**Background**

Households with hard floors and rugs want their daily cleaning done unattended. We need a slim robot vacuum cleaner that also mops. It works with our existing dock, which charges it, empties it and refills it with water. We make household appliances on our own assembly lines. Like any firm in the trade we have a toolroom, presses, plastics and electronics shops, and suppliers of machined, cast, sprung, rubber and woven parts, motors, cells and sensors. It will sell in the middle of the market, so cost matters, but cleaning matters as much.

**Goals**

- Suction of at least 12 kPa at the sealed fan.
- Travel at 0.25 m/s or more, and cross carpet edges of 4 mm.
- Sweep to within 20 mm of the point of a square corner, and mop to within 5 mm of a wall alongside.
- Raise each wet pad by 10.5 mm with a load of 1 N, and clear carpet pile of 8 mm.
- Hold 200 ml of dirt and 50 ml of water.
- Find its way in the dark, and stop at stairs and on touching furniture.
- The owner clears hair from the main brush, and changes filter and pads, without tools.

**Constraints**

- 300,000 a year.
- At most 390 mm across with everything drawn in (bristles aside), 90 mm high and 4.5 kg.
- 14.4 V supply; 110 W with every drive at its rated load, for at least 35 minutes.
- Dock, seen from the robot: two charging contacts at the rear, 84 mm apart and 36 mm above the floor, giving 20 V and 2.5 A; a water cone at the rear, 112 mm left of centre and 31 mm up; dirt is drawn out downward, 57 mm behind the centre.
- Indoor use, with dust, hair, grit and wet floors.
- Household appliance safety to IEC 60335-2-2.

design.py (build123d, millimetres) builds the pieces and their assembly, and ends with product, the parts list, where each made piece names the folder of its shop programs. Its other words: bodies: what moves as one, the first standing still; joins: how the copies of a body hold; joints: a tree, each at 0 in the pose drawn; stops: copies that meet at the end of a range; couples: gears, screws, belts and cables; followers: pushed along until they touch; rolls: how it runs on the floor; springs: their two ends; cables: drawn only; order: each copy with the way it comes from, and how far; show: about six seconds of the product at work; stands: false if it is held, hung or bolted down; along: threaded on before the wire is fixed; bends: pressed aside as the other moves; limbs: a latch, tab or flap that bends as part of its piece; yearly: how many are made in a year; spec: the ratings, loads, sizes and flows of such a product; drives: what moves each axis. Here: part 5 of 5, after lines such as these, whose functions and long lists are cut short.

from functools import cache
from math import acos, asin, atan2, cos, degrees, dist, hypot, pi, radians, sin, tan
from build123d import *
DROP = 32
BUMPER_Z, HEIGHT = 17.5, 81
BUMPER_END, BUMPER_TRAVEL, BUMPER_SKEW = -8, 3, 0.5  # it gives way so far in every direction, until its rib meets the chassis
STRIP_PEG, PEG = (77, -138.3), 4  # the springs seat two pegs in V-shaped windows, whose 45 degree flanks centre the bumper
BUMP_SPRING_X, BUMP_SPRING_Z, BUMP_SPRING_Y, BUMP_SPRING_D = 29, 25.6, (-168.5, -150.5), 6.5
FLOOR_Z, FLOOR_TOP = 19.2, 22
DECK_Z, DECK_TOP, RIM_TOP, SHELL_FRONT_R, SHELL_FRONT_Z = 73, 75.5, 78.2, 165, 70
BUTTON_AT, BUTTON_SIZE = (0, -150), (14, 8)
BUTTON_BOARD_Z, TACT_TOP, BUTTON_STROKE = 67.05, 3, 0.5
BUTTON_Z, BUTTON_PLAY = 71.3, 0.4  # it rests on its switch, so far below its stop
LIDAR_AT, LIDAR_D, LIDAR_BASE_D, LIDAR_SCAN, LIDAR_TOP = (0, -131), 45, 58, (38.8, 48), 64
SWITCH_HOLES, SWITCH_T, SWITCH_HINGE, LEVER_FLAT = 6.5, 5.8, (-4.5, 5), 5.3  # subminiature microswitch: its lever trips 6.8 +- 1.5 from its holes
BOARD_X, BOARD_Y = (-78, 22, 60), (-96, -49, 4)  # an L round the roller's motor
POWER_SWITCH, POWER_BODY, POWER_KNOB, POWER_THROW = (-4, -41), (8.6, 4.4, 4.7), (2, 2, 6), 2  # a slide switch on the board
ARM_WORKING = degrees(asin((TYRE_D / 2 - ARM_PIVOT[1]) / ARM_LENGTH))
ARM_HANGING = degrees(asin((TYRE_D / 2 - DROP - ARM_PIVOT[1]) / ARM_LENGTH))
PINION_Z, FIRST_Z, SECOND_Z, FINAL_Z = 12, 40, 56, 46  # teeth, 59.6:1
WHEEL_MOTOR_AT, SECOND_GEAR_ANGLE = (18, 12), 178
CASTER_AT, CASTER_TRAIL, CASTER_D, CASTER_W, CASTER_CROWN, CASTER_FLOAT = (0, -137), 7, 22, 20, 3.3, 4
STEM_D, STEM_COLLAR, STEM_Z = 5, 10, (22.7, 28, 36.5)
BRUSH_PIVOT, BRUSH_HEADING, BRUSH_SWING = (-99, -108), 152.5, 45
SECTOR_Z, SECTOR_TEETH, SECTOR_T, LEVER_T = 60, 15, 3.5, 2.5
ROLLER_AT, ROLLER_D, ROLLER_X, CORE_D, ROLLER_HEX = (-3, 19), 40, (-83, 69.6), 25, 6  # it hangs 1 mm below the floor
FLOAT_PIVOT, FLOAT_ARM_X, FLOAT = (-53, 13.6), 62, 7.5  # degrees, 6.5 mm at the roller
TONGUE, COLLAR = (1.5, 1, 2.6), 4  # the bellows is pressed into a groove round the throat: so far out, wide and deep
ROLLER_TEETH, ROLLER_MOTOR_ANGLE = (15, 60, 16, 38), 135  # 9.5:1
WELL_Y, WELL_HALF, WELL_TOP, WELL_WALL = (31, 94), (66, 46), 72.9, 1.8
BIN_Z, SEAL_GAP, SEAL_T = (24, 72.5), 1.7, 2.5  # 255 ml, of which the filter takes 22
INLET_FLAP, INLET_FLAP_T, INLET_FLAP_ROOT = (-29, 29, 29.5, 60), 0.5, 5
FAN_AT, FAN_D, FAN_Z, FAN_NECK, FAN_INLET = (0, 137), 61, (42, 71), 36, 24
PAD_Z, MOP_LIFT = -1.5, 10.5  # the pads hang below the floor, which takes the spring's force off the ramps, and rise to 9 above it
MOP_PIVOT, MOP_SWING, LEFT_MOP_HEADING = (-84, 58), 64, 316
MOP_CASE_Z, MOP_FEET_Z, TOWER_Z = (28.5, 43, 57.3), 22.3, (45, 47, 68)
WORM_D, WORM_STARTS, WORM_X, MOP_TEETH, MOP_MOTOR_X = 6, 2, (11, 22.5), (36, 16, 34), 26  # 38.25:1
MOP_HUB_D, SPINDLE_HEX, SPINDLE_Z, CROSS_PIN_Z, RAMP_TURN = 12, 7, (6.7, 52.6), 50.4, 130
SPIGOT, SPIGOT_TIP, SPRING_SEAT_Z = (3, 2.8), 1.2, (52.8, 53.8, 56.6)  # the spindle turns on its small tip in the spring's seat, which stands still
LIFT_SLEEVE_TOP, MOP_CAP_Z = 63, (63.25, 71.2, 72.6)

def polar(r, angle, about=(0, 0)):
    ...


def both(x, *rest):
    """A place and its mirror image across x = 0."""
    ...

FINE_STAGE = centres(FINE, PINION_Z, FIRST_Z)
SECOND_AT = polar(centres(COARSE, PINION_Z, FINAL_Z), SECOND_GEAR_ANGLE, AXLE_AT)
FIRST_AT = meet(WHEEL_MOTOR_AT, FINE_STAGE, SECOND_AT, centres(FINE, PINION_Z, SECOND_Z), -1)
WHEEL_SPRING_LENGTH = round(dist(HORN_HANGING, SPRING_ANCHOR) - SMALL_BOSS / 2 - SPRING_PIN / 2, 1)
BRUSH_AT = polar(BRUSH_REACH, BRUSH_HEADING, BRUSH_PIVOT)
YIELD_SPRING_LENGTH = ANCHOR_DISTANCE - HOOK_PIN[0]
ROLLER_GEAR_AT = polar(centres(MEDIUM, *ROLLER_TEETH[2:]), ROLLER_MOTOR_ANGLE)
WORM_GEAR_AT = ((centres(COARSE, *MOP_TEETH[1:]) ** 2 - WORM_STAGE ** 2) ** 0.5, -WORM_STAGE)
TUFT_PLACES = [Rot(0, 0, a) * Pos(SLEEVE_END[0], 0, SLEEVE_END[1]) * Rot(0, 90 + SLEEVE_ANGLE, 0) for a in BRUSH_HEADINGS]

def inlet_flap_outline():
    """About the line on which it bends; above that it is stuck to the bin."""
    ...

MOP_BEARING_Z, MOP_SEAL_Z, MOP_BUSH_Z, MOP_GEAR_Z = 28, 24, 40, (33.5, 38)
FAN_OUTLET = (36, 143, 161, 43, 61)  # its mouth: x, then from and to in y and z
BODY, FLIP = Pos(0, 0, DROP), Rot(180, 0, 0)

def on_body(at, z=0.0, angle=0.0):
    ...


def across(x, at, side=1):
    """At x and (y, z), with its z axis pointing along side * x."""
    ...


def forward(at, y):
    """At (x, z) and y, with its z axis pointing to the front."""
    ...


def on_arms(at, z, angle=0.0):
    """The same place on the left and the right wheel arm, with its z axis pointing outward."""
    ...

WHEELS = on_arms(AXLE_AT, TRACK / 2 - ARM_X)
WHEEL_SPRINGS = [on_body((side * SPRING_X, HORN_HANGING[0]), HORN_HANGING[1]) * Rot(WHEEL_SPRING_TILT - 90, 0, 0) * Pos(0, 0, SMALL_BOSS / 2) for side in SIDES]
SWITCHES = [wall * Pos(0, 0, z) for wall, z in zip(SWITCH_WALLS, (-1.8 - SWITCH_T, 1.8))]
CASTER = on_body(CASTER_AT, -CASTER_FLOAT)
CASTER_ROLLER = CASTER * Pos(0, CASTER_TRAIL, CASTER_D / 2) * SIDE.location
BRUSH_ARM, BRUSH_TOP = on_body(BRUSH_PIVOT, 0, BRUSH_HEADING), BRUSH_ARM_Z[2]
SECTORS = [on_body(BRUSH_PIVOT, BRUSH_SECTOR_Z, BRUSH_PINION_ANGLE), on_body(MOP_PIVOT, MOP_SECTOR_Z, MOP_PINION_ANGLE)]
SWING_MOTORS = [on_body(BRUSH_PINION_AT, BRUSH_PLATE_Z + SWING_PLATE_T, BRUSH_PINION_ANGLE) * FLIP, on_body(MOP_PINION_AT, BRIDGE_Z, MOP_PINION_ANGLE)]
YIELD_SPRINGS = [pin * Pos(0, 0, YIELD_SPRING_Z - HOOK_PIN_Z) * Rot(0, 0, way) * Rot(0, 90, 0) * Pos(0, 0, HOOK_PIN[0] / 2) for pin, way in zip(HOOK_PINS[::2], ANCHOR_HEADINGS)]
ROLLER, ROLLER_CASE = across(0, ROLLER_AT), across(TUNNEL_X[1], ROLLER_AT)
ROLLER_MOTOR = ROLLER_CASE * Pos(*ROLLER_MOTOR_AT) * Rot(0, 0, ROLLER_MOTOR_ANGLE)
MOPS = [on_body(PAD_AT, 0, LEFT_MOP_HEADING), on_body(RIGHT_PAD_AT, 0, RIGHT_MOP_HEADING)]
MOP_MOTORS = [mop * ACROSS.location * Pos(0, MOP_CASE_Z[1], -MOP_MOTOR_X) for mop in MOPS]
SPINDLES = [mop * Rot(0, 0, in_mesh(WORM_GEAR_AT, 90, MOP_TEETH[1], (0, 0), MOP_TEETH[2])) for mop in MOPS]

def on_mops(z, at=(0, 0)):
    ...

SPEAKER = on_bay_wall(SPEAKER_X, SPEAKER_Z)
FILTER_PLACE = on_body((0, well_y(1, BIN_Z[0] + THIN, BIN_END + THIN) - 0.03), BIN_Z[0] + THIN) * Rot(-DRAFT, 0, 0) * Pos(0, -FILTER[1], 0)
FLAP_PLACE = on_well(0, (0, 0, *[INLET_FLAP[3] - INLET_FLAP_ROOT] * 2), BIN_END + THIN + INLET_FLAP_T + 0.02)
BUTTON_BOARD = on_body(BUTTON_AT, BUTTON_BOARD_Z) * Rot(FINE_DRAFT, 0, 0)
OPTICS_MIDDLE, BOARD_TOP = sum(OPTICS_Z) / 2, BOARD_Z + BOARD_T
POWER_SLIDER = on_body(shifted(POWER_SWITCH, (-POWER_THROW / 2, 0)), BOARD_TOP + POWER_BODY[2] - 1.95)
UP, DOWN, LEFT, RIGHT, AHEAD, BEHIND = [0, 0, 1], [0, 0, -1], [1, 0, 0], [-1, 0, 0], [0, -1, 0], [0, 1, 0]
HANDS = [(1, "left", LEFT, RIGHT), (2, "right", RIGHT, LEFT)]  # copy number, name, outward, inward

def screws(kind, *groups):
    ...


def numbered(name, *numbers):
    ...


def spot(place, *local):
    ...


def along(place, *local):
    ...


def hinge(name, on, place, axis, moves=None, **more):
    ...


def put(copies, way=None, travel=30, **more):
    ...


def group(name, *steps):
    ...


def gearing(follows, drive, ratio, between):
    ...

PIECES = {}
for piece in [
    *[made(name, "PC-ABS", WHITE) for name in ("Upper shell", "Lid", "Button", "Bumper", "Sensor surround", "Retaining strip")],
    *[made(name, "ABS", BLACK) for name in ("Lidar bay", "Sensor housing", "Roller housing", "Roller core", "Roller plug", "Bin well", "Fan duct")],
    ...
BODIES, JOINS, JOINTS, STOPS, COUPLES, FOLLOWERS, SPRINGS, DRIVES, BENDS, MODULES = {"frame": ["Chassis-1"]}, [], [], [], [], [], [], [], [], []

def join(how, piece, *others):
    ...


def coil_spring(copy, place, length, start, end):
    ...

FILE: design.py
# wheel modules: 59.6:1 from 4 mN m rated and 14 peak, at 72 per cent; the springs carry 17 of the robot's 37 N
for k, hand, out, inward in HANDS:
    arm, wheel, case, housing, lift = f"{hand} arm", f"{hand} wheel", f"{hand.title()} gear case-1", f"{hand.title()} wheel housing-1", ARM_WORKING - ARM_HANGING
    pins, bushes, cover = numbered("Wheel gear pin", 2 * k - 1, 2 * k), numbered("Bush", 2 * k - 1, 2 * k), f"{hand.title()} gear cover-1"
    BODIES.update({
        arm: [case, cover, f"Wheel motor-{k}", f"Horn washer-{k}", *pins, *bushes, *screws("Small screw", f"{hand} gear cover", f"{hand} horn"), *screws("Motor screw", wheel)],
        wheel: [f"Wheel-{k}", f"Tyre-{k}", f"Axle-{k}", f"Final gear-{k}", f"Axle washer-{k}", *numbered("Axle screw", k, k + 2)],
        f"{hand} second gear": [f"Second gear-{k}"], f"{hand} first gear": [f"First gear-{k}"], f"{hand} wheel rotor": [f"Wheel motor rotor-{k}", f"Motor pinion-{k}"]})
    JOINTS += [hinge(f"{hand} suspension", "frame", on_arms((0, 0), 0)[k - 1], LEFT, arm, range=[0, round(lift, 1)]), hinge(wheel, arm, WHEELS[k - 1], LEFT),
               *[hinge(f"{hand} {name}", arm, on_arms(at, 4)[k - 1], LEFT) for name, at in (("second gear", SECOND_AT), ("first gear", FIRST_AT), ("wheel rotor", WHEEL_MOTOR_AT))]]
    STOPS += [{"joint": f"{hand} suspension", "at": at, "between": [case, housing]} for at in (0, round(lift, 1))]
    COUPLES += [gearing(f"{hand} second gear", wheel, -FINAL_Z / PINION_Z, [f"Second gear-{k}", f"Final gear-{k}"]),
                gearing(f"{hand} first gear", f"{hand} second gear", -SECOND_Z / PINION_Z, [f"First gear-{k}", f"Second gear-{k}"]),
                gearing(f"{hand} wheel rotor", f"{hand} first gear", -FIRST_Z / PINION_Z, [f"Motor pinion-{k}", f"First gear-{k}"])]
    DRIVES += [{"joint": wheel, "by": [f"Wheel motor-{k}", f"Wheel motor rotor-{k}"], "rated": 0.17, "peak": 0.6, "speed": 505}]
    BODIES[f"{hand} drop lever"] = [f"Switch lever-{k}"]
    JOINTS += [hinge(f"{hand} drop lever", "frame", SWITCHES[k - 1] * Pos(*SWITCH_HINGE, SWITCH_T / 2), along(SWITCHES[k - 1], 0, 0, -1), range=[-17, 0])]
    FOLLOWERS += [{"joint": f"{hand} drop lever", "between": [f"Switch lever-{k}", case], "toward": -1}]
    coil_spring(f"Wheel spring-{k}", WHEEL_SPRINGS[k - 1], WHEEL_SPRING_LENGTH, arm, "frame")
    join("press", case, *pins, *bushes)
    join("press", housing, f"Pivot pin-{k}", f"Spring pin-{k}")
    join("press", f"Axle-{k}", f"Final gear-{k}")
    join("press", f"Wheel motor rotor-{k}", f"Motor pinion-{k}")
    join("overmould", f"Wheel-{k}", f"Tyre-{k}")
    MODULES += [
        group(f"{hand} axle", put(f"Axle-{k}"), put(f"Final gear-{k}", out), put(f"Axle washer-{k}", out), put(f"Axle screw-{k + 2}", out)),
        group(f"{hand} tyred wheel", put(f"Wheel-{k}"), put(f"Tyre-{k}", out)),
        group(arm, put(case), put([bushes[0], *pins], out), put(bushes[1], inward), put([f"Wheel motor-{k}", f"Wheel motor rotor-{k}"], inward), put(screws("Motor screw", wheel), out),
              put(f"Motor pinion-{k}", out), put(f"First gear-{k}", out), put(f"@{hand} axle", out, 40), put(f"Second gear-{k}", out), put(cover, out), put(f"Horn washer-{k}", out),
              put(screws("Small screw", f"{hand} gear cover", f"{hand} horn"), out), put(f"@{hand} tyred wheel", inward, 45), put(f"Axle screw-{k}", inward)),
        group(f"{hand} wheel module", put(housing), put(f"Spring pin-{k}", out), put([f"Microswitch-{k}", f"Switch lever-{k}"], DOWN, 50), put(screws("Small screw", f"{hand} drop switch"), inward),
              put(f"@{arm}", DOWN, 60), put(f"Pivot pin-{k}", out, 50), put(f"Wheel spring-{k}", UP))]

# caster and bumper
BODIES.update({"caster": ["Caster fork-1", "Caster stem-1", "Caster axle-1"], "caster roll": ["Caster roller-1"],
               "bumper": ["Bumper-1", "Sensor surround-1", "Slot post-1", "Slot post-2", "Retaining strip-1", *screws("Countersunk screw", "strip")]})
JOINTS += [{"name": "caster", "type": "turn-slide", "on": "frame", "moves": "caster", "at": spot(CASTER, 0, 0, STEM_Z[2] - 2), "axis": UP, "range": {"slide": [0, CASTER_FLOAT], "turn": [-180, 180]}, "holds_by": "load"},
           hinge("caster roll", "caster", CASTER_ROLLER, LEFT),
           {"name": "bumper", "type": "turn-slide", "on": "frame", "moves": "bumper", "at": spot(BODY, 0, STRIP_PEG[1], FLOOR_Z), "axis": BEHIND, "about": UP,  # it floats sideways as well
            "range": {"slide": [0, BUMPER_TRAVEL], "turn": [-BUMPER_SKEW, BUMPER_SKEW]}, "after": {"bumper.slide": BUMPER_TRAVEL / 2}}]
STOPS += [{"joint": "caster.slide", "at": 0, "between": ["Caster fork-1", "Bottom cover-1"]}, {"joint": "caster.slide", "at": CASTER_FLOAT, "between": ["Caster stem-1", "Caster bush-1"]}]
STOPS += [{"joint": "bumper.slide", "at": 0, "between": ["Retaining strip-1", "Chassis-1"]}, {"joint": "bumper.slide", "at": BUMPER_TRAVEL, "between": ["Bumper-1", "Chassis-1"]}]
for k, at in enumerate(both(BUMP_SPRING_X, BUMP_SPRING_Z), 1):
    coil_spring(f"Bumper spring-{k}", forward(at, BUMP_SPRING_Y[1]), BUMP_SPRING_Y[1] - BUMP_SPRING_Y[0], "frame", "bumper")
join("press", "Caster fork-1", "Caster stem-1")
join("snap", "Caster fork-1", "Caster axle-1")

join("press", "Chassis-1", "Caster bush-1")
join("weld", "Bumper-1", "Sensor surround-1", "Slot post-1", "Slot post-2")
join("weld", "Sensor surround-1", "Slot post-1", "Slot post-2")
MODULES += [group("caster roller", put("Caster roller-1"), put("Caster axle-1", LEFT, 40)), group("caster", put("Caster fork-1"), put("Caster stem-1", UP), put("@caster roller", DOWN)),
            group("bumper", put("Bumper-1"), put("Sensor surround-1", BEHIND), put(numbered("Slot post", 1, 2), BEHIND))]

# the two swings: 5:1 from a gearmotor of 0.07 N m rated and 0.15 peak, at 90 per cent; a spring of 0.07 to 0.18 N m draws each arm out against the sector's finger
# The brush arm's tube and stub turn in plastic of their own kind: both take a PTFE-filled silicone grease as the arm is fitted.
for k, name, swing, base in ((1, "brush", BRUSH_SWING, "Chassis-1"), (2, "mop", MOP_SWING, "Mop bridge-1")):
    BODIES.update({f"{name} sector": [f"Swing sector-{k}"], f"{name} swing pinion": [f"Swing motor shaft-{k}", f"Swing pinion-{k}"]})
    JOINTS += [hinge(f"{name} swing", "frame", SECTORS[k - 1], UP, f"{name} sector", range=[0, swing]), hinge(f"{name} swing pinion", "frame", SWING_MOTORS[k - 1], UP),
               hinge(f"{name} yield", f"{name} sector", SECTORS[k - 1], UP, f"{name} arm", range=[-swing, 0], after={f"{name} swing": swing})]
    STOPS += [{"joint": f"{name} {joint}", "at": at, "between": pair} for joint, at, pair in (
        ("swing", 0, [f"Swing lever-{k}", base]), ("swing", swing, [f"Swing sector-{k}", base]), ("yield", 0, [f"Swing lever-{k}", f"Swing sector-{k}"]), ("yield", -swing, [f"Swing lever-{k}", base]))]
    COUPLES += [gearing(f"{name} swing pinion", f"{name} swing", -SECTOR_Z / PINION_Z, [f"Swing pinion-{k}", f"Swing sector-{k}"])]
    DRIVES += [{"joint": f"{name} swing", "by": [f"Swing motor-{k}", f"Swing motor shaft-{k}"], "rated": 0.3, "peak": 0.68, "speed": 60}]
    coil_spring(f"Yield spring-{k}", YIELD_SPRINGS[k - 1], YIELD_SPRING_LENGTH, f"{name} arm", "frame")
    join("press", f"Swing lever-{k}", f"Hook pin-{2 * k - 1}")
    join("press", "Chassis-1", f"Hook pin-{2 * k}")
    MODULES += [group(f"{name} lever", put(f"Swing lever-{k}"), put(f"Hook pin-{2 * k - 1}", UP))]
    join("press", f"Swing motor shaft-{k}", f"Swing pinion-{k}")

# side brush: 37:1 from 2 mN m rated and 4.5 peak, at 72 per cent
BODIES.update({
    "brush arm": ["Brush arm-1", "Brush arm floor-1", "Brush buffer-1", "Brush motor-1", "Swing lever-1", "Hook pin-1", "Retaining ring-1", "Bush-5", "First brush pin-1", "Second brush pin-1", *screws("Small screw", "brush arm"), *screws("Motor screw", "brush")],
    "side brush": ["Brush gear-1", "Side brush-1", "Brush core-1", *numbered("Bristle tuft", 1, 2), *screws("Small screw", "side brush")],
    "brush second gear": ["First gear-4"], "brush first gear": ["First gear-3"], "brush rotor": ["Brush motor rotor-1", "Motor pinion-3"]})
JOINTS += [hinge(name, "brush arm", BRUSH_ARM * Pos(k * FINE_STAGE, 0, 24), UP) for k, name in enumerate(("brush rotor", "brush first gear", "brush second gear", "side brush"))]
COUPLES += [gearing("brush second gear", "side brush", -FIRST_Z / PINION_Z, ["First gear-4", "Brush gear-1"]), gearing("brush first gear", "brush second gear", -FIRST_Z / PINION_Z, ["First gear-3", "First gear-4"]),
            gearing("brush rotor", "brush first gear", -FIRST_Z / PINION_Z, ["Motor pinion-3", "First gear-3"])]
DRIVES += [{"joint": "side brush", "by": ["Brush motor-1", "Brush motor rotor-1"], "rated": 0.05, "peak": 0.12, "speed": 1200}]
join("press", "Brush arm floor-1", "Bush-5", "First brush pin-1", "Second brush pin-1")
join("press", "Brush motor rotor-1", "Motor pinion-3")
join("glue", "Brush arm-1", "Brush buffer-1")
join("overmould", "Bristle tuft-1", "Side brush-1")
join("overmould", "Bristle tuft-2", "Side brush-1")
join("overmould", "Brush core-1", "Side brush-1")
MODULES += [
    group("brush floor", put("Brush arm floor-1"), put(["Bush-5", "First brush pin-1", "Second brush pin-1"], UP)),
    group("brush arm", put("Brush arm-1"), put(["Brush motor-1", "Brush motor rotor-1"], UP), put(screws("Motor screw", "brush"), DOWN), put("Motor pinion-3", DOWN), put("First gear-3", DOWN),
          put("First gear-4", DOWN), put("Brush gear-1", DOWN), put("@brush floor", DOWN), put(screws("Small screw", "brush arm"), DOWN), put("Brush buffer-1", along(BRUSH_ARM, 0.6, 0.8, 0))),
    group("brush swing drive", put("Swing motor plate-1"), put(["Swing motor-1", "Swing motor shaft-1"], UP), put(screws("Gearmotor screw", "brush"), DOWN), put("Swing pinion-1", DOWN)),
    group("side brush", put("Side brush-1"), put("Brush core-1", UP), *[put(f"Bristle tuft-{k}", along(on_body(BRUSH_AT) * place)) for k, place in enumerate(TUFT_PLACES, 1)])]

# roller: 9.5:1 from 12 mN m rated and 36 peak, at 81 per cent
BODIES.update({
    "roller housing": ["Roller housing-1", "Roller guard-1", "Guard lip-1", "Roller gear plate-1", "Roller gear cover-1", "Roller motor-1", "Roller bearing-1", "End cap-1", "End bearing-1",
                       "Roller gear pin-1", *numbered("Grooved pin", 2, 3), *screws("Long screw", "roller gear cover"), *screws("Motor screw", "roller")],
    "roller": ["Roller core-1", "Roller plug-1", "Roller socket-1", "Roller bearing ring-1", "End bearing ring-1", "Grooved pin-1", *numbered("Roller blade", 1, 2), *numbered("Bristle row", 1, 2), *numbered("Felt ring", 1, 2)],
    "roller gear": ["Roller gear-1"], "roller rotor": ["Roller motor rotor-1", "Roller pinion-1"]})
JOINTS += [hinge("roller float", "frame", across(0, FLOAT_PIVOT), LEFT, "roller housing", range=[0, FLOAT], holds_by="load"), hinge("roller", "roller housing", ROLLER, LEFT),
           hinge("roller gear", "roller housing", ROLLER_CASE * Pos(*ROLLER_GEAR_AT, 5), LEFT), hinge("roller rotor", "roller housing", ROLLER_MOTOR, LEFT)]
STOPS += [{"joint": "roller float", "at": 0, "between": ["Roller housing-1", "Bottom cover-1"]}, {"joint": "roller float", "at": FLOAT, "between": ["Roller housing-1", "Chassis-1"]}]
COUPLES += [gearing("roller gear", "roller", -ROLLER_TEETH[3] / ROLLER_TEETH[2], ["Roller gear-1", "Roller socket-1"]), gearing("roller rotor", "roller gear", -ROLLER_TEETH[1] / ROLLER_TEETH[0], ["Roller pinion-1", "Roller gear-1"])]
DRIVES += [{"joint": "roller", "by": ["Roller motor-1", "Roller motor rotor-1"], "rated": 0.09, "peak": 0.28, "speed": 7560}]
BENDS += [["Bellows-1", "Roller housing-1"]]  # its tongue sits tight in the housing's groove, and is carried along
join("press", "Roller housing-1", *numbered("Grooved pin", 2, 3))
join("press", "Roller gear plate-1", "Roller bearing-1", "Roller gear pin-1")
join("press", "Roller socket-1", "Roller bearing ring-1")
join("press", "Roller motor rotor-1", "Roller pinion-1")
join("press", "Grooved pin-1", "Roller plug-1", "End bearing ring-1")
join("press", "End cap-1", "End bearing-1")
join("weld", "Roller core-1", "Roller plug-1")
join("glue", "Roller core-1", *numbered("Roller blade", 1, 2), *numbered("Bristle row", 1, 2), "Felt ring-2")
join("glue", "Roller plug-1", "Felt ring-1")
join("glue", "Roller guard-1", "Guard lip-1")
join("snap", "Roller housing-1", "Roller guard-1")
MODULES += [
    group("roller gearbox", put("Roller gear plate-1"), put(["Roller bearing-1", "Roller bearing ring-1"], LEFT), put("Roller gear pin-1", LEFT), put(["Roller motor-1", "Roller motor rotor-1"], RIGHT),
          put(screws("Motor screw", "roller"), LEFT), put(["Roller pinion-1", "Roller socket-1"], LEFT), put("Roller gear-1", LEFT), put("Roller gear cover-1", LEFT)),
    group("roller module", put("Roller housing-1"), put("@roller gearbox", LEFT, 60), put(screws("Long screw", "roller gear cover"), LEFT)),
    group("end cap", put("End cap-1"), put(["End bearing-1", "End bearing ring-1"], LEFT)),
    group("roller", put("Roller core-1"), put("Roller plug-1", RIGHT), put("Grooved pin-1", RIGHT), put("Roller blade-1", DOWN), put("Roller blade-2", UP), put("Bristle row-1", BEHIND), put("Bristle row-2", AHEAD),
          put("Felt ring-1", RIGHT), put("Felt ring-2", LEFT), put("@end cap", RIGHT)),
    group("guard", put("Roller guard-1"), put("Guard lip-1", UP))]

# mops: 38.25:1 from 8.3 mN m rated and 18 peak, at 69 per cent; the worm slides at 2.3 m/s. The pads' inner edges run forward, so that the floor's drag holds the swinging one out.
# Mopping, the sleeve overruns its wrap spring with 4 mN m. Run backward, the spring locks it, the pad is wound up its ramps with 0.1 N m until the
# current shows the stop. Its spring then puts 0.3 mN m on the motor, whose cogging and brushes hold over 1.
# The spindle's hexagon slides under torque: it, the ramps, the gears and the hub's bush are greased with a waterproof PTFE grease as the module is built.
for k, hand, _, _ in HANDS:
    carrier, spin, sleeve, way = ("frame", "mop arm")[k - 1], f"{hand} mop spin", f"{hand.title()} lift sleeve-1", (1, -1)[k - 1]
    clutch = f"{hand.title()} wrap spring-1"
    fixed = [f"{name}-{k}" for name in ("Mop case", "Mop cover", "Mop cap", "Mop motor", "Worm gear pin", "Mop bearing", "Lip seal", "Mop bush")] + [clutch] + screws("Small screw", f"{hand} mop cover", f"{hand} mop cap")
    BODIES[carrier] = fixed + ["Swing lever-2", "Hook pin-3", "Retaining ring-2"] if k == 2 else BODIES[carrier] + fixed
    BODIES.update({spin: [f"Mop gear-{k}", f"Mop bearing ring-{k}"], f"{hand} pad": [f"{name}-{k}" for name in ("Mop spindle", "Cross pin", "Mop disc", "Disc magnet", "Mop cloth")],
                   f"{hand} lift sleeve": [sleeve], f"{hand} spring seat": [f"Spring seat-{k}"], f"{hand} worm gear": [f"Worm gear-{k}"], f"{hand} worm": [f"Worm-{k}", f"Mop motor rotor-{k}"]})
    JOINTS += [hinge(spin, carrier, on_mops(MOP_GEAR_Z[0])[k - 1], UP), hinge(f"{hand} worm gear", carrier, on_mops(MOP_CASE_Z[1], WORM_GEAR_AT)[k - 1], UP),
               hinge(f"{hand} worm", carrier, MOP_MOTORS[k - 1], along(MOP_MOTORS[k - 1])), hinge(f"{hand} spring seat", f"{hand} pad", on_mops(SPRING_SEAT_Z[1])[k - 1], UP),
               hinge(f"{hand} lift sleeve", spin, on_mops(CROSS_PIN_Z)[k - 1], [0, 0, way], range=[0, RAMP_TURN], holds_by=[clutch, sleeve]),
               {"name": f"{hand} mop lift", "type": "slide", "on": spin, "moves": f"{hand} pad", "at": spot(on_mops(MOP_GEAR_Z[0])[k - 1]), "axis": UP, "range": [0, MOP_LIFT]}]
    FOLLOWERS += [{"joint": f"{hand} mop lift", "between": [f"Cross pin-{k}", sleeve], "toward": -1}]
    COUPLES += [gearing(f"{hand} worm gear", spin, -MOP_TEETH[2] / MOP_TEETH[1], [f"Worm gear-{k}", f"Mop gear-{k}"]), gearing(f"{hand} worm", f"{hand} worm gear", -MOP_TEETH[0] / WORM_STARTS, [f"Worm-{k}", f"Worm gear-{k}"])]
    DRIVES += [{"joint": spin, "by": [f"Mop motor-{k}", f"Mop motor rotor-{k}"], "rated": 0.22, "peak": 0.47, "speed": 1140}]
    coil_spring(f"Mop spring-{k}", on_mops(SPRING_SEAT_Z[1])[k - 1], MOP_CAP_Z[1] - SPRING_SEAT_Z[1], f"{hand} spring seat", carrier)
    join("press", f"Mop case-{k}", f"Mop bearing-{k}", f"Lip seal-{k}", f"Worm gear pin-{k}")
    join("press", f"Mop cover-{k}", f"Mop bush-{k}")
    join("press", f"Mop cap-{k}", clutch)  # it grips only one way
    join("press", f"Mop gear-{k}", f"Mop bearing ring-{k}")
    join("press", f"Mop motor rotor-{k}", f"Worm-{k}")
    join("press", f"Mop spindle-{k}", f"Cross pin-{k}")
    join("glue", f"Mop disc-{k}", f"Disc magnet-{k}")
    join("magnet", f"Mop spindle-{k}", f"Disc magnet-{k}")
    join("glue", f"Mop disc-{k}", f"Mop cloth-{k}")  # by self-adhesive hook tape
    MODULES += [
        group(f"{hand} mop motor", put([f"Mop motor-{k}", f"Mop motor rotor-{k}"]), put(f"Worm-{k}", along(MOP_MOTORS[k - 1])), put(f"Worm gear-{k}", along(MOPS[k - 1], 0, -1, 0))),  # lowered in mesh
        group(f"{hand} mop cover", put(f"Mop cover-{k}"), put(f"Mop bush-{k}", DOWN)),
        group(f"{hand} spindle", put(f"Mop spindle-{k}"), put(f"Cross pin-{k}", along(SPINDLES[k - 1], 0, 1, 0))),
        group(f"{hand} mop module", put(f"Mop case-{k}"), put([f"Mop bearing-{k}", f"Mop bearing ring-{k}"], UP), put(f"Lip seal-{k}", DOWN), put(f"Worm gear pin-{k}", UP), put(f"Mop gear-{k}", UP),
              put(f"@{hand} mop motor", UP), put(f"@{hand} mop cover", UP), put(screws("Small screw", f"{hand} mop cover"), UP), put(sleeve, UP), put(f"@{hand} spindle", UP, 65),
              put(f"Spring seat-{k}", UP), put([clutch, f"Mop spring-{k}"], UP), put(f"Mop cap-{k}", UP), put(screws("Small screw", f"{hand} mop cap"), UP)),
        group(f"{hand} pad", put(f"Mop disc-{k}"), put(f"Disc magnet-{k}", UP), put(f"Mop cloth-{k}", DOWN))]

# fan, lidar, bin, lid, button and what is fixed
BODIES.update({"fan": ["Impeller-1"], "lidar": ["Lidar head-1"], "lid": ["Lid-1", *numbered("Lid magnet", 4, 5, 6)], "bin": ["Bin-1", "Bin cover-1", "Bin gasket-1", "Filter-1", "Filter magnet-1", "Inlet flap-1", "Emptying flap-1"]})
JOINTS += [hinge("fan", "frame", on_body(FAN_AT, FAN_Z[1] - 6), UP), hinge("lidar", "frame", on_body(LIDAR_AT, LIDAR_SCAN[1]), UP),
           {"name": "lid", "type": "slide", "on": "frame", "moves": "lid", "at": spot(BODY, 0, 0, DECK_TOP), "axis": UP, "range": [0, 90], "loose": True},
           {"name": "bin", "type": "slide", "on": "frame", "moves": "bin", "at": spot(BODY, 0, sum(WELL_Y) / 2, BIN_Z[0]), "axis": UP, "range": [0, 60], "comes_out": True, "holds_by": "hand", "after": {"lid": 90}}]
BODIES.update({"button": ["Button-1"], "plunger": ["Tact plunger-1"], "power slider": ["Power slider-1"]})
JOINTS += [{"name": "button", "type": "slide", "on": "frame", "moves": "button", "at": spot(BODY, *BUTTON_AT, DECK_TOP), "axis": DOWN, "range": [-BUTTON_PLAY, BUTTON_STROKE], "holds_by": "hand"},
           {"name": "plunger", "type": "slide", "on": "frame", "moves": "plunger", "at": spot(BUTTON_BOARD, 0, 0, TACT_TOP), "axis": along(BUTTON_BOARD, 0, 0, -1), "range": [0, BUTTON_STROKE]},
           {"name": "power slider", "type": "slide", "on": "frame", "moves": "power slider", "at": spot(POWER_SLIDER, 0, 0, 1), "axis": LEFT, "range": [0, POWER_THROW]}]
STOPS += [{"joint": "power slider", "at": at, "between": ["Power slider-1", "Power switch-1"]} for at in (0, POWER_THROW)]
FLAP_LIFT = 60
LIMBS = [{"name": "inlet flap", "of": "Inlet flap-1", "box": [[INLET_FLAP[0] - 1, inlet_flap_outline()[2] - 1, -1], [INLET_FLAP[1] + 1, 0, 1]], "at": spot(FLAP_PLACE), "axis": LEFT, "range": [0, FLAP_LIFT]}]
STOPS += [{"joint": "button", "at": -BUTTON_PLAY, "between": ["Button-1", "Upper shell-1"]}, {"joint": "button", "at": BUTTON_STROKE, "between": ["Button-1", "Button board-1"]}]
FOLLOWERS += [{"joint": "plunger", "between": ["Tact plunger-1", "Button-1"], "toward": -1}]
DRIVES += [{"joint": "fan", "by": ["Fan-1", "Impeller-1"], "rated": 0.008, "peak": 0.012, "speed": 300000}, {"joint": "lidar", "by": ["Lidar-1", "Lidar head-1"], "rated": 0.002, "peak": 0.004, "speed": 2160}]
join("glue", "Upper shell-1", *numbered("Lid magnet", 1, 2, 3))
join("glue", "Lid-1", *numbered("Lid magnet", 4, 5, 6))
join("snap", "Bin-1", "Bin cover-1")
join("glue", "Bin cover-1", "Bin gasket-1")
join("glue", "Bin-1", "Inlet flap-1")  # along its upper edge
join("glue", "Bin-1", "Emptying flap-1")  # along its front edge only: the fan sucks it shut, and the dock sucks it open
join("glue", "Bin well-1", "Bellows-1", "Inlet seal-1", "Filter sensor-1", *numbered("Outlet seal", 1, 2))
join("press", "Fan mount-1", "Fan duct-1", "Fan-1")
join("glue", "Fan-1", "Fan pad-1")
join("glue", "Chassis-1", "Exhaust foam-1")
join("weld", "Water tank-1", "Tank lid-1")
join("weld", "Tank lid-1", "Vent membrane-1", *numbered("Elbow", 1, 2))
join("press", "Chassis-1", *numbered("Drip nozzle", 1, 2))
join("glue", "Sensor housing-1", *numbered("Line laser", 1, 2), "Button board-1")
join("glue", "Lidar bay-1", "Speaker-1", "Antenna-1")
join("solder", "Main board-1", "Vision module-1", "Power switch-1")
join("glue", "Vision module-1", "Thermal pad-1")
MODULES += [
    group("bin well", put("Bin well-1"), put(["Bellows-1", "Outlet seal-1"], AHEAD, 20), put(["Inlet seal-1", "Outlet seal-2", "Filter sensor-1"], BEHIND, 20)),
    group("tank", put("Water tank-1"), put("Tank lid-1", UP, 45), put(["Vent membrane-1", *numbered("Elbow", 1, 2)], UP)),
    group("mop bridge", put("Mop bridge-1"), put(["Swing motor-2", "Swing motor shaft-2"], DOWN), put(screws("Gearmotor screw", "mop"), UP), put("Swing pinion-2", UP)),
    group("sensor housing", put("Sensor housing-1"), put(["Camera-1", *numbered("Line laser", 1, 2)], BEHIND, 45), put(screws("Small screw", "camera"), BEHIND, 45), put(["Button board-1", "Tact plunger-1"], UP)),
    group("optics", put("Lidar bay-1"), put(["Lidar-1", "Lidar head-1"], UP, 45), put(screws("Small screw", "lidar"), DOWN), put("@sensor housing", AHEAD, 50),
          put(screws("Small screw", "sensor housing"), BEHIND), put(["Speaker-1", "Antenna-1"], along(SPEAKER))),
    group("board", put("Main board-1"), put("Vision module-1", UP), put(["Power switch-1", "Power slider-1"], UP), put("Thermal pad-1", UP)),
    group("shell", put("Upper shell-1"), put(numbered("Lid magnet", 1, 2, 3), UP)),
    group("lid", put("Lid-1"), put(numbered("Lid magnet", 4, 5, 6), DOWN)),
    group("bin cover", put("Bin cover-1"), put("Bin gasket-1", DOWN)),
    group("bin", put("Bin-1"), put("Emptying flap-1", DOWN), put("Inlet flap-1", path=[[0, 5, 0], [0, 0, 50]]), put(["Filter-1", "Filter magnet-1"], along(FILTER_PLACE), 55), put("@bin cover", UP))]

# The chassis lies level in an open frame: one arm holds each module on its pilots while the other screws it. It is turned over once, for all from the bumper to the pads.
ORDER = [
    *MODULES, put("Chassis-1"), put("Caster bush-1", DOWN), put(numbered("Hook pin", 2, 4), UP, 40),
    put([*numbered("Cliff sensor", 1, 2, 3, 4, 5), *numbered("Bump sensor", 1, 2), "Carpet sensor-1", "Dock receiver-1", "Refill valve-1", "Pump-1", *numbered("Drip nozzle", 1, 2), *numbered("Charging contact", 1, 2)], UP, 65),
    put(screws("Small screw", "small units", "contacts"), UP, 50),
    put("@brush arm", DOWN, 60), put("Swing sector-1", UP, 40), put("@brush lever", UP, 40), put("Retaining ring-1", in_place="wound"), put("Yield spring-1", UP, 40),
    put("@brush swing drive", UP, 40), put(screws("Small screw", "brush swing"), UP, 40),
    put("@roller module", DOWN, 70), put("Grooved pin-2", LEFT, 14), put("Grooved pin-3", RIGHT, 14),
    put("@left wheel module", UP, 110), put(screws("Screw", "left wheel module"), DOWN), put("@right wheel module", UP, 110), put(screws("Screw", "right wheel module"), DOWN),
    put("@bin well", path=[[0, TONGUE[2], 0], [0, 0, 60]]), put(screws("Countersunk screw", "bin well"), UP, 60),  # moving forward, it presses the bellows' tongue home
    put("Duct gasket-1", UP, 60), put("Fan duct-1", UP, 60), put(screws("Screw", "duct"), DOWN), put("Fan mount-1", UP, 50), put(["Fan-1", "Impeller-1"], UP, 50), put(["Fan pad-1", "Exhaust foam-1"], UP, 55),
    put("@left mop module", UP, 75), put(screws("Long screw", "left mop"), DOWN), put("@tank", UP, 60), put(screws("Screw", "tank"), DOWN),
    put("@right mop module", UP, 75), put("@mop bridge", UP, 50), put(screws("Screw", "bridge"), UP), put("Swing sector-2", UP), put("@mop lever", UP), put("Retaining ring-2", in_place="wound"), put("Yield spring-2", UP),
    put("Wall sensor-1", UP, 50), put(numbered("Bumper spring", 1, 2), UP, 60), put("@optics", UP, 50), put(screws("Screw", "bay", "wall sensor"), UP, 50),
    put("@board", UP), put("Heat spreader-1", UP), put(screws("Screw", "board", "spreader"), UP), put("Button-1", UP), put("@shell", UP, 65), put(screws("Screw", "shell"), DOWN, 60),
    put("@bumper", AHEAD, 180), put("Retaining strip-1", DOWN), put(screws("Countersunk screw", "strip"), DOWN),
    put("@caster", DOWN), put("Counterweight-1", DOWN), put("Counterweight-2", DOWN), put("Battery-1", DOWN, 50), put("Bottom cover-1", DOWN, 50), put(screws("Screw", "cover"), DOWN),
    put("@side brush", DOWN), put(screws("Small screw", "side brush"), DOWN),
    put("@roller", path=[[-4.7, 0, 0], [0, 0, -50]]), put("@guard", DOWN), put("@left pad", DOWN), put("@right pad", DOWN), put("@bin", UP, 60), put("@lid", UP)]

SOCKETS = {  # side-entry sockets on the main board: the middle of the mouth, and the way that it faces. Only units with a socket of their own share one.
    **{name: (x, BOARD_Y[0], 270) for name, x in {"right front": -54, "camera": -40, "lidar": -4, "button": 12, "speaker": 23, "left front": 34, "left side": 50}.items()},
    **{name: (BOARD_X[2], y, 0) for name, y in {"battery": -78.7, "left wheel": -58.7}.items()},
    **{name: (BOARD_X[1], y, 0) for name, y in {"left drop": -40, "roller": -16, "filter": -3}.items()},
    **{name: (x, BOARD_Y[2], 90) for name, x in {"mop swing": -69, "right mop": -57, "dock receiver": -46, "dock": -35, "fan": -18, "left mop": -1, "pump": 9.5}.items()},
    **{name: (BOARD_X[0], y, 180) for name, y in {"brush": -88, "brush swing": -76, "right side": -61, "right wheel": -38, "right drop": -23}.items()}}
PLUG_Z, PLUG_LENGTH = BOARD_TOP + 2.2, 3

LEADS = {  # to what: diameter, socket, place along its mouth, the body at the far end, the way in there, and the points on the way
    "battery plus": (4, "battery", 5.9, "frame", (0, 0, -1), [(68, -73.5, 59.5), (73.5, -74.5, 51), (74, -75.5, 35), (72.5, -76, 20.1)]),
    "battery minus": (4, "battery", -5.9, "frame", (0, 0, -1), [(68, -84.6, 59.5), (73.5, -84.5, 51), (74, -84, 35), (72.5, -83.5, 20.1)]),
    "battery thermistor": (1.2, "battery", 0, "frame", (0, 0, -1), [(69, -79, 59), (74, -79.5, 50), (74.5, -79.8, 35), (72.5, -79.8, 20.1)]),
    "left wheel motor and encoder": (2.6, "left wheel", 0, "left arm", (0.25, 0.2, -1), [(77.5, -58, 64.5), (90, -50, 66.5), (94, -38, 57), (94, -34.5, 47), (95.5, -34, 38)]),
    "right wheel motor and encoder": (2.6, "right wheel", 0, "right arm", (-0.25, 0.2, -1), [(-88.5, -36, 61), (-94, -35.5, 55.5), (-95, -34.5, 44.5), (-95.5, -34, 38)]),
    "left drop switch": (1.4, "left drop", 0, "frame", (0.2, -1, -0.2), [(30, -42, 64), (45, -46, 68), (75, -45, 68.5), (90, -37, 66.5), (101.5, -35.5, 64.4), (106, -41, 63)]),
    "right drop switch": (1.4, "right drop", 0, "frame", (-0.2, -1, -0.2), [(-87, -26, 63.5), (-94, -32, 64.4), (-101.5, -35.5, 64.4), (-106, -41, 63)]),
    "roller motor": (2.6, "roller", 0, "roller housing", (0, -0.8, -1), [(32.5, -17.5, 67), (37.5, -22, 68), (40, -27.5, 66), (41, -33, 60)]),
    "brush motor": (2, "brush", 0, "brush arm", (0, -0.3, -1), [(-87.5, -88, 66.5), (-96.5, -95.5, 69), (-99, -101, 62.8)]),
    "brush swing motor": (2.6, "brush swing", 0, "frame", (-0.64, -0.77, 0), [(-94, -76.5, 65), (-108, -78.5, 69), (-117, -85, 69.8)]),
    "mop swing motor": (2.6, "mop swing", 0, "frame", (-1, 0.2, 0), [(-74, 14.5, 62), (-89.5, 22.5, 58.5), (-94, 33, 45), (-98.5, 44, 35), (-106.3, 48.5, 32)]),
    "right mop motor": (2.2, "right mop", 0, "mop arm", (0.3, 0.6, -1), [(-62, 16, 63), (-75, 27, 68.5), (-81, 42.5, 71.3), (-82.5, 49, 66), (-81, 50, 54), (-78.5, 52.8, 47)]),
    "left mop motor": (2.2, "left mop", 0, "frame", (-0.5, 0.5, -1), [(7, 15, 65), (40, 18, 68), (75, 28, 68), (98, 52, 71), (107, 65, 68), (108.5, 69.5, 56), (105.3, 72.6, 47)]),
    "pump": (1.8, "pump", 0, "frame", (0.6, 0.8, 0), [(18, 12, 62), (50, 15, 62), (64, 21, 60), (73, 32.5, 56)]),
    "fan": (4, "fan", 0, "frame", (-0.6, 0.8, 0), [(-8, 19, 63.5), (30, 22.5, 63), (57.5, 25.5, 64), (66.5, 42, 64), (57.5, 72.5, 62), (46.8, 93.8, 62), (27.5, 110, 65.5), (11.2, 122.2, 66)]),
    "left contact": (1.6, "dock", -2, "frame", (0.5, 0.6, -0.6), [(-27, 19, 67), (20, 24, 68.5), (58, 25.5, 69), (64.5, 42, 68.5), (55, 72, 67), (46, 96, 66), (38, 108.5, 56), (33.5, 124, 40), (31, 140, 36), (34, 151.5, 34.5), (37.5, 157.3, 30.5)]),
    "right contact": (1.6, "dock", 2, "frame", (-0.8, -0.2, -0.6), [(-28, 20.5, 69), (20, 24.5, 70.5), (58, 26, 71), (65, 42, 70.5), (55.5, 74, 69), (45.5, 94, 69), (30.5, 105, 57.5), (32, 117, 43.5), (29, 136, 38.5), (25, 156, 38.5), (0, 165, 38.5), (-24, 163, 37), (-36.5, 159.5, 30.5)]),
    "dock receiver": (1.5, "dock receiver", 0, "frame", (-1, 0.2, 0), [(-38, 18, 69.5), (20, 21.5, 70.5), (60, 24, 71), (67, 42, 71), (57.5, 72, 70.5), (47, 93, 70.5), (39, 108, 60), (36, 122, 40), (30.5, 138, 30), (28.5, 153, 31), (20, 162.5, 33), (8, 165.5, 33)]),
    "filter sensor": (1.5, "filter", 0, "frame", (-0.6, 0, -0.8), [(30, -1, 63), (46, 10, 65), (63, 22, 65), (69, 42, 67), (59, 72, 65), (49, 90, 59), (41, 96, 58.5), (36.5, 95.3, 55)]),
    "camera": (3, "camera", 0, "frame", (0.3, -1, 0), [(-40.5, -112, 61.5), (-39.5, -125, 61.5), (-32.5, -142, 60.5), (-21, -156.3, 59.5)]),
    "lidar": (2.6, "lidar", 0, "frame", (0, -1, 0), [(-4, -108.9, 61.5)]),
    "button board": (2.6, "button", 0, "frame", (0, -1, 0), [(12, -106, 64.5), (12, -125, 67.5), (12, -144, 67.7)]),
    "left front cliff sensor": (1.5, "left front", -2, "frame", (0.3, -1, 0), [(35, -105.5, 57), (41, -110, 42), (44, -119, 29.5), (44, -130, 26.5), (45.7, -139.2, 26)]),
    "right front cliff sensor": (1.5, "right front", 2, "frame", (-0.3, -1, 0), [(-52, -106.5, 57), (-49, -111, 42), (-46, -119, 29.5), (-44, -130, 26.5), (-45.7, -139.2, 26)]),
    "left bump sensor": (1.5, "left front", 2.5, "frame", (0.3, -0.6, -0.7), [(39, -105, 57), (49, -110, 45), (56.5, -120.5, 33), (60, -129, 31), (63, -133, 29)]),
    "right bump sensor": (1.5, "right front", -2.5, "frame", (-0.3, -0.6, -0.7), [(-56.5, -106.5, 57), (-56, -111.5, 44), (-57, -120.5, 33), (-60, -129, 31), (-63, -133, 29)]),
    "speaker": (1.4, "speaker", 0, "frame", (0.54, -0.84, 0), [(27, -101.5, 65), (40, -105, 66), (54, -107, 63), (68, -106, 56), (84, -101, 50), (90.3, -105.8, 48.5)]),
    "carpet sensor": (1.5, "left side", -2.5, "frame", (0, 0, -1), [(55, -103.5, 62), (70, -103.5, 59), (84.5, -97.5, 45), (88, -97, 29)]),
    "left cliff sensor": (1.5, "left side", 2.5, "frame", (0, 0.2, -1), [(60, -102, 63), (80, -95, 62), (115, -82, 55), (142, -75, 50), (148, -60, 48), (149, -38, 42), (149, -30, 29)]),
    "right cliff sensor": (1.5, "right side", 2, "frame", (0, 0, -1), [(-89.5, -66.5, 62), (-101.5, -75.5, 61), (-125, -77.5, 61), (-142.5, -75, 62), (-147.5, -60, 63), (-149, -38, 56), (-149, -30, 29)]),
    "wall sensor": (1.5, "right side", -2, "frame", (-0.5, 0.5, -0.7), [(-90.5, -63, 64), (-101.5, -75, 64), (-125, -76.5, 64.5), (-142.5, -74.5, 65), (-148.5, -60, 66), (-153, -44, 66), (-160, -35, 60)]),
}
LINKS = {  # from one unit to another: diameter, finish, the way out, the way in, and the points
    "rear cliff sensor": (1.5, "dark grey rubber", (1, 0.1, 0), (0.3, -0.2, -1), [(8, 168.5, 32.5), (14, 168.8, 32.8), (21, 167, 32.2), (25, 165.5, 29)]),
    "left laser": (1.2, "red rubber", (-0.3, 1, 0), (0, -1, 0), [(49, -140.4, 57.5), (43, -134.5, 56), (34.5, -137.5, 54.5), (24, -148, 53.5), (21, -156.3, 53)]),
    "right laser": (1.2, "red rubber", (0.3, 1, 0), (0, -1, 0), [(-49, -140.4, 57.5), (-43, -134.5, 56), (-34.5, -137.5, 54.5), (-24, -148, 53.5), (-21, -156.3, 53)]),
    "antenna": (1.2, "black rubber", (0, -1, 0), (0.84, 0.54, 0), [(8, -85, 61.3), (11, -90, 64.5), (30, -92, 68), (62, -99, 68), (96, -100, 65), (110.5, -98, 62)]),
    "tank to pump": (4, "clear", (-0.97, -0.26, 0), (-1, 0, 0), [(126.3, 59.7, 67.6), (113, 52, 63.5), (102, 43, 57.5), (92, 40, 56)]),
    "valve to tank": (4, "clear", (0, 0, 1), (0.34, -0.94, 0), [(112, 114, 42), (113.5, 113.5, 54), (119, 108.5, 64.5), (124.9, 98.5, 67.6)]),
    "pump to left pad": (4, "clear", (0, 1, 0), (0, 0, -1), [(82, 50, 60), (81.5, 68, 60.5), (85.5, 89.5, 61.5), (96, 108, 54), (99, 112, 30)]),
    "pump to right pad": (4, "clear", (0, 1, 0), (0, 0, -1), [(76, 50, 60), (75.5, 75, 62), (79, 105, 64), (69, 123.5, 66), (45, 123.5, 69), (19.5, 110.5, 70.5), (-15, 110, 69), (-45, 124, 66.5), (-72, 134.5, 60), (-84, 137, 47), (-86, 137, 30)]),
}


PAIRS = ("battery plus", "battery minus", "roller motor", "brush motor", "left mop motor", "right mop motor", "pump", "speaker", "left laser", "right laser",
         "left drop switch", "right drop switch")  # two wires side by side, of that width in all
TRIPLES = ("left wheel motor and encoder", "right wheel motor and encoder", "brush swing motor", "mop swing motor", "lidar", "button board")  # two power wires and a signal cable, bundled
COLOURS = {"battery plus": "red rubber", "left contact": "red rubber", "battery thermistor": "white rubber", "battery minus": "black rubber", "right contact": "black rubber"}  # the other leads are sheathed cables
WIRE_SHARE = {1: 1, 2: 0.5, 3: 0.46}  # a wire's diameter over its bundle's


def strands(name, d, finish, way_out, way_in, points, far_body="frame"):
    points = [Vector(point) for point in points]
    ways = [Vector(way).normalized() for way in (way_out, *[(b - a).normalized() + (c - b).normalized() for a, b, c in zip(points, points[1:], points[2:])], way_in)]
    bodies, sideways = ["frame"] * (len(points) - 1) + [far_body], [Vector(0, 0, 1).cross(ways[0]) if abs(ways[0].Z) < 0.9 else Vector(1, 0, 0)]
    for way in ways:
        sideways.append((sideways[-1] - way * sideways[-1].dot(way)).normalized())
    count = 3 if name in TRIPLES else 2 if name in PAIRS else 1
    colours = [finish] * count if count == 1 or name in COLOURS else ["black rubber", "red rubber", finish][:count]
    width = round(d * WIRE_SHARE[len(colours)], 2)
    places = [polar((d - width) / 2, 360 * k / len(colours)) for k in range(len(colours))]
    return [{"d": width, "finish": colour, "through": [[body, spot(BODY, *(point + side * across + way.cross(side) * up)), [round(v, 3) for v in way]] for body, point, way, side in zip(bodies, points, ways, sideways[1:])]}
            for colour, (across, up) in zip(colours, places)]


def lead(name, d, socket, aside, far_body, way_in, points):
    x, y, facing = SOCKETS[socket]
    plug = polar(-PLUG_LENGTH * (2 if socket == "battery" else 1), facing, polar(aside, facing + 90, (x, y)))
    return strands(name, d, COLOURS.get(name, "dark grey rubber"), (*polar(1, facing), 0), way_in, [(*plug, PLUG_Z), *points], far_body)


# Rails, all from the main board:
#   battery 14.4 V (12 to 16.8): 7.6 A (110 W; 9.2 A at 12 V) with every drive at its rated load, and 12.4 A with all at their limits. It comes in on two 10 A pins a pole,
#   through a 15 A fuse, the main switch's two transistors and a 4 milliohm shunt, by which the controller slows the fan above 10 A. The slide switch under the lid
#   cuts all loads off and stops the charger. The dock's 20 V 2.5 A feeds that through the contacts; switched on, it gives 2 A unless the controller stops it, and so wakes a flat pack.
#   5 V 3 A from a step-down converter: swing motors and pump; behind a transistor that is off in sleep, vision module, lidar, camera and amplifier.
#   3.3 V 0.8 A from a regulator: controller, inertial unit, encoders, sensors, button board.
# Loads, each on the lead of its name:
#   wheel motors (0.65 A peak), roller motor (3.3 A), mop motors (1.2 A), brush motor (0.3 A): a DRV8870 bridge of 3.6 A each, with a shunt that reports
#   its current and limits it to that, which keeps the gears' teeth under 0.6 of their strength in a jam. A mop that has lost its pad shows by its current.
#   swing motors (0.4 A, at three quarters duty): the two bridges of a TB6612. At each start they draw their arms in at a third of that, until the encoders stand still: that is home.
#   Pump (0.3 A): a low-side switch. Speaker: a PAM8302.
#   fan (4.2 A): its own driver, on three pins a pole, with speed in and out on timer pins. It runs only while the filter sensor finds the filter's magnet.
#   Wheel encoders: timer pins; swing encoders: interrupt pins; all in their motors' leads.
#   cliff, carpet, wall, bump and filter sensors, drop switches, dock receiver, button and thermistor: inputs of the controller. The rear cliff sensor is on the dock receiver's lead.
#   lidar and camera: serial and USB ports of the vision module; the camera drives the two line lasers. The antenna is on the module's coaxial lead.
# There are no brakes and no emergency stop. At the button, a cliff or a dropped wheel the controller has the bridges short their motors; after the watchdog or the main switch they coast.
CABLES = [*[wire for name, row in LEADS.items() for wire in lead(name, *row)], *[wire for name, row in LINKS.items() for wire in strands(name, *row)]]


def cleaning(seconds, run, **more):
    spins = {"side brush": 400, "roller": 900, "left mop spin": 300, "right mop spin": -300, "left spring seat": -300, "right spring seat": 300, "fan": 1500, "lidar": 700}
    return {"move": {"roll": 90 * run, **{joint: speed * run for joint, speed in spins.items()}, **more}, "seconds": seconds, "steady": True}


LIFTING = {"left mop spin": 1200 - RAMP_TURN, "right mop spin": RAMP_TURN - 1200, "left spring seat": RAMP_TURN - 1200, "right spring seat": 1200 - RAMP_TURN,
           "left lift sleeve": RAMP_TURN, "right lift sleeve": RAMP_TURN}

product = {
    "name": "Slim robot vacuum and mop",
    "yearly": 300000,
    "pieces": PIECES, "bodies": BODIES, "joins": JOINS, "joints": JOINTS, "stops": STOPS, "couples": COUPLES, "followers": FOLLOWERS,
    "springs": SPRINGS, "bends": BENDS, "limbs": LIMBS, "drives": DRIVES, "cables": CABLES, "order": ORDER,
    "rolls": {"along": AHEAD, "wheels": [["left wheel", "Tyre-1"], ["right wheel", "Tyre-2"]]},
    "stands": False,
    "show": [cleaning(1, 1, **{"inlet flap": FLAP_LIFT}), cleaning(1, 2, **{"brush swing": BRUSH_SWING, "mop swing": MOP_SWING}), cleaning(1, 3, **{"bumper.slide": BUMPER_TRAVEL}),
             cleaning(1, 4, **{"bumper.slide": 0, "brush swing": 0, "mop swing": 0}), {"move": {**LIFTING, "roller float": FLOAT}, "seconds": 1},
             {"move": {"left suspension": 29, "right suspension": 29, "caster.slide": CASTER_FLOAT, "caster.turn": 90}, "seconds": 1}],
    "spec": {"size": [None, 351, HEIGHT + DROP], "grams": 3800, "volts": 14.4, "watts": 110,  # the mass is an estimate
             "work": [{"drive": f"{hand} lift sleeve", "by": "motor", "out": f"{hand} mop lift", "travel": MOP_LIFT, "newtons": 1, "rated": 220} for hand in ("left", "right")],
             "flows": [{"of": "air", "in": spot(BODY, 0, ROLLER_AT[0] + 15, 36), "out": spot(BODY, FAN_OUTLET[0] - 4, FAN_AT[1] + 15, 52), "open": {"inlet flap": FLAP_LIFT}, "bore": 6}]},
}
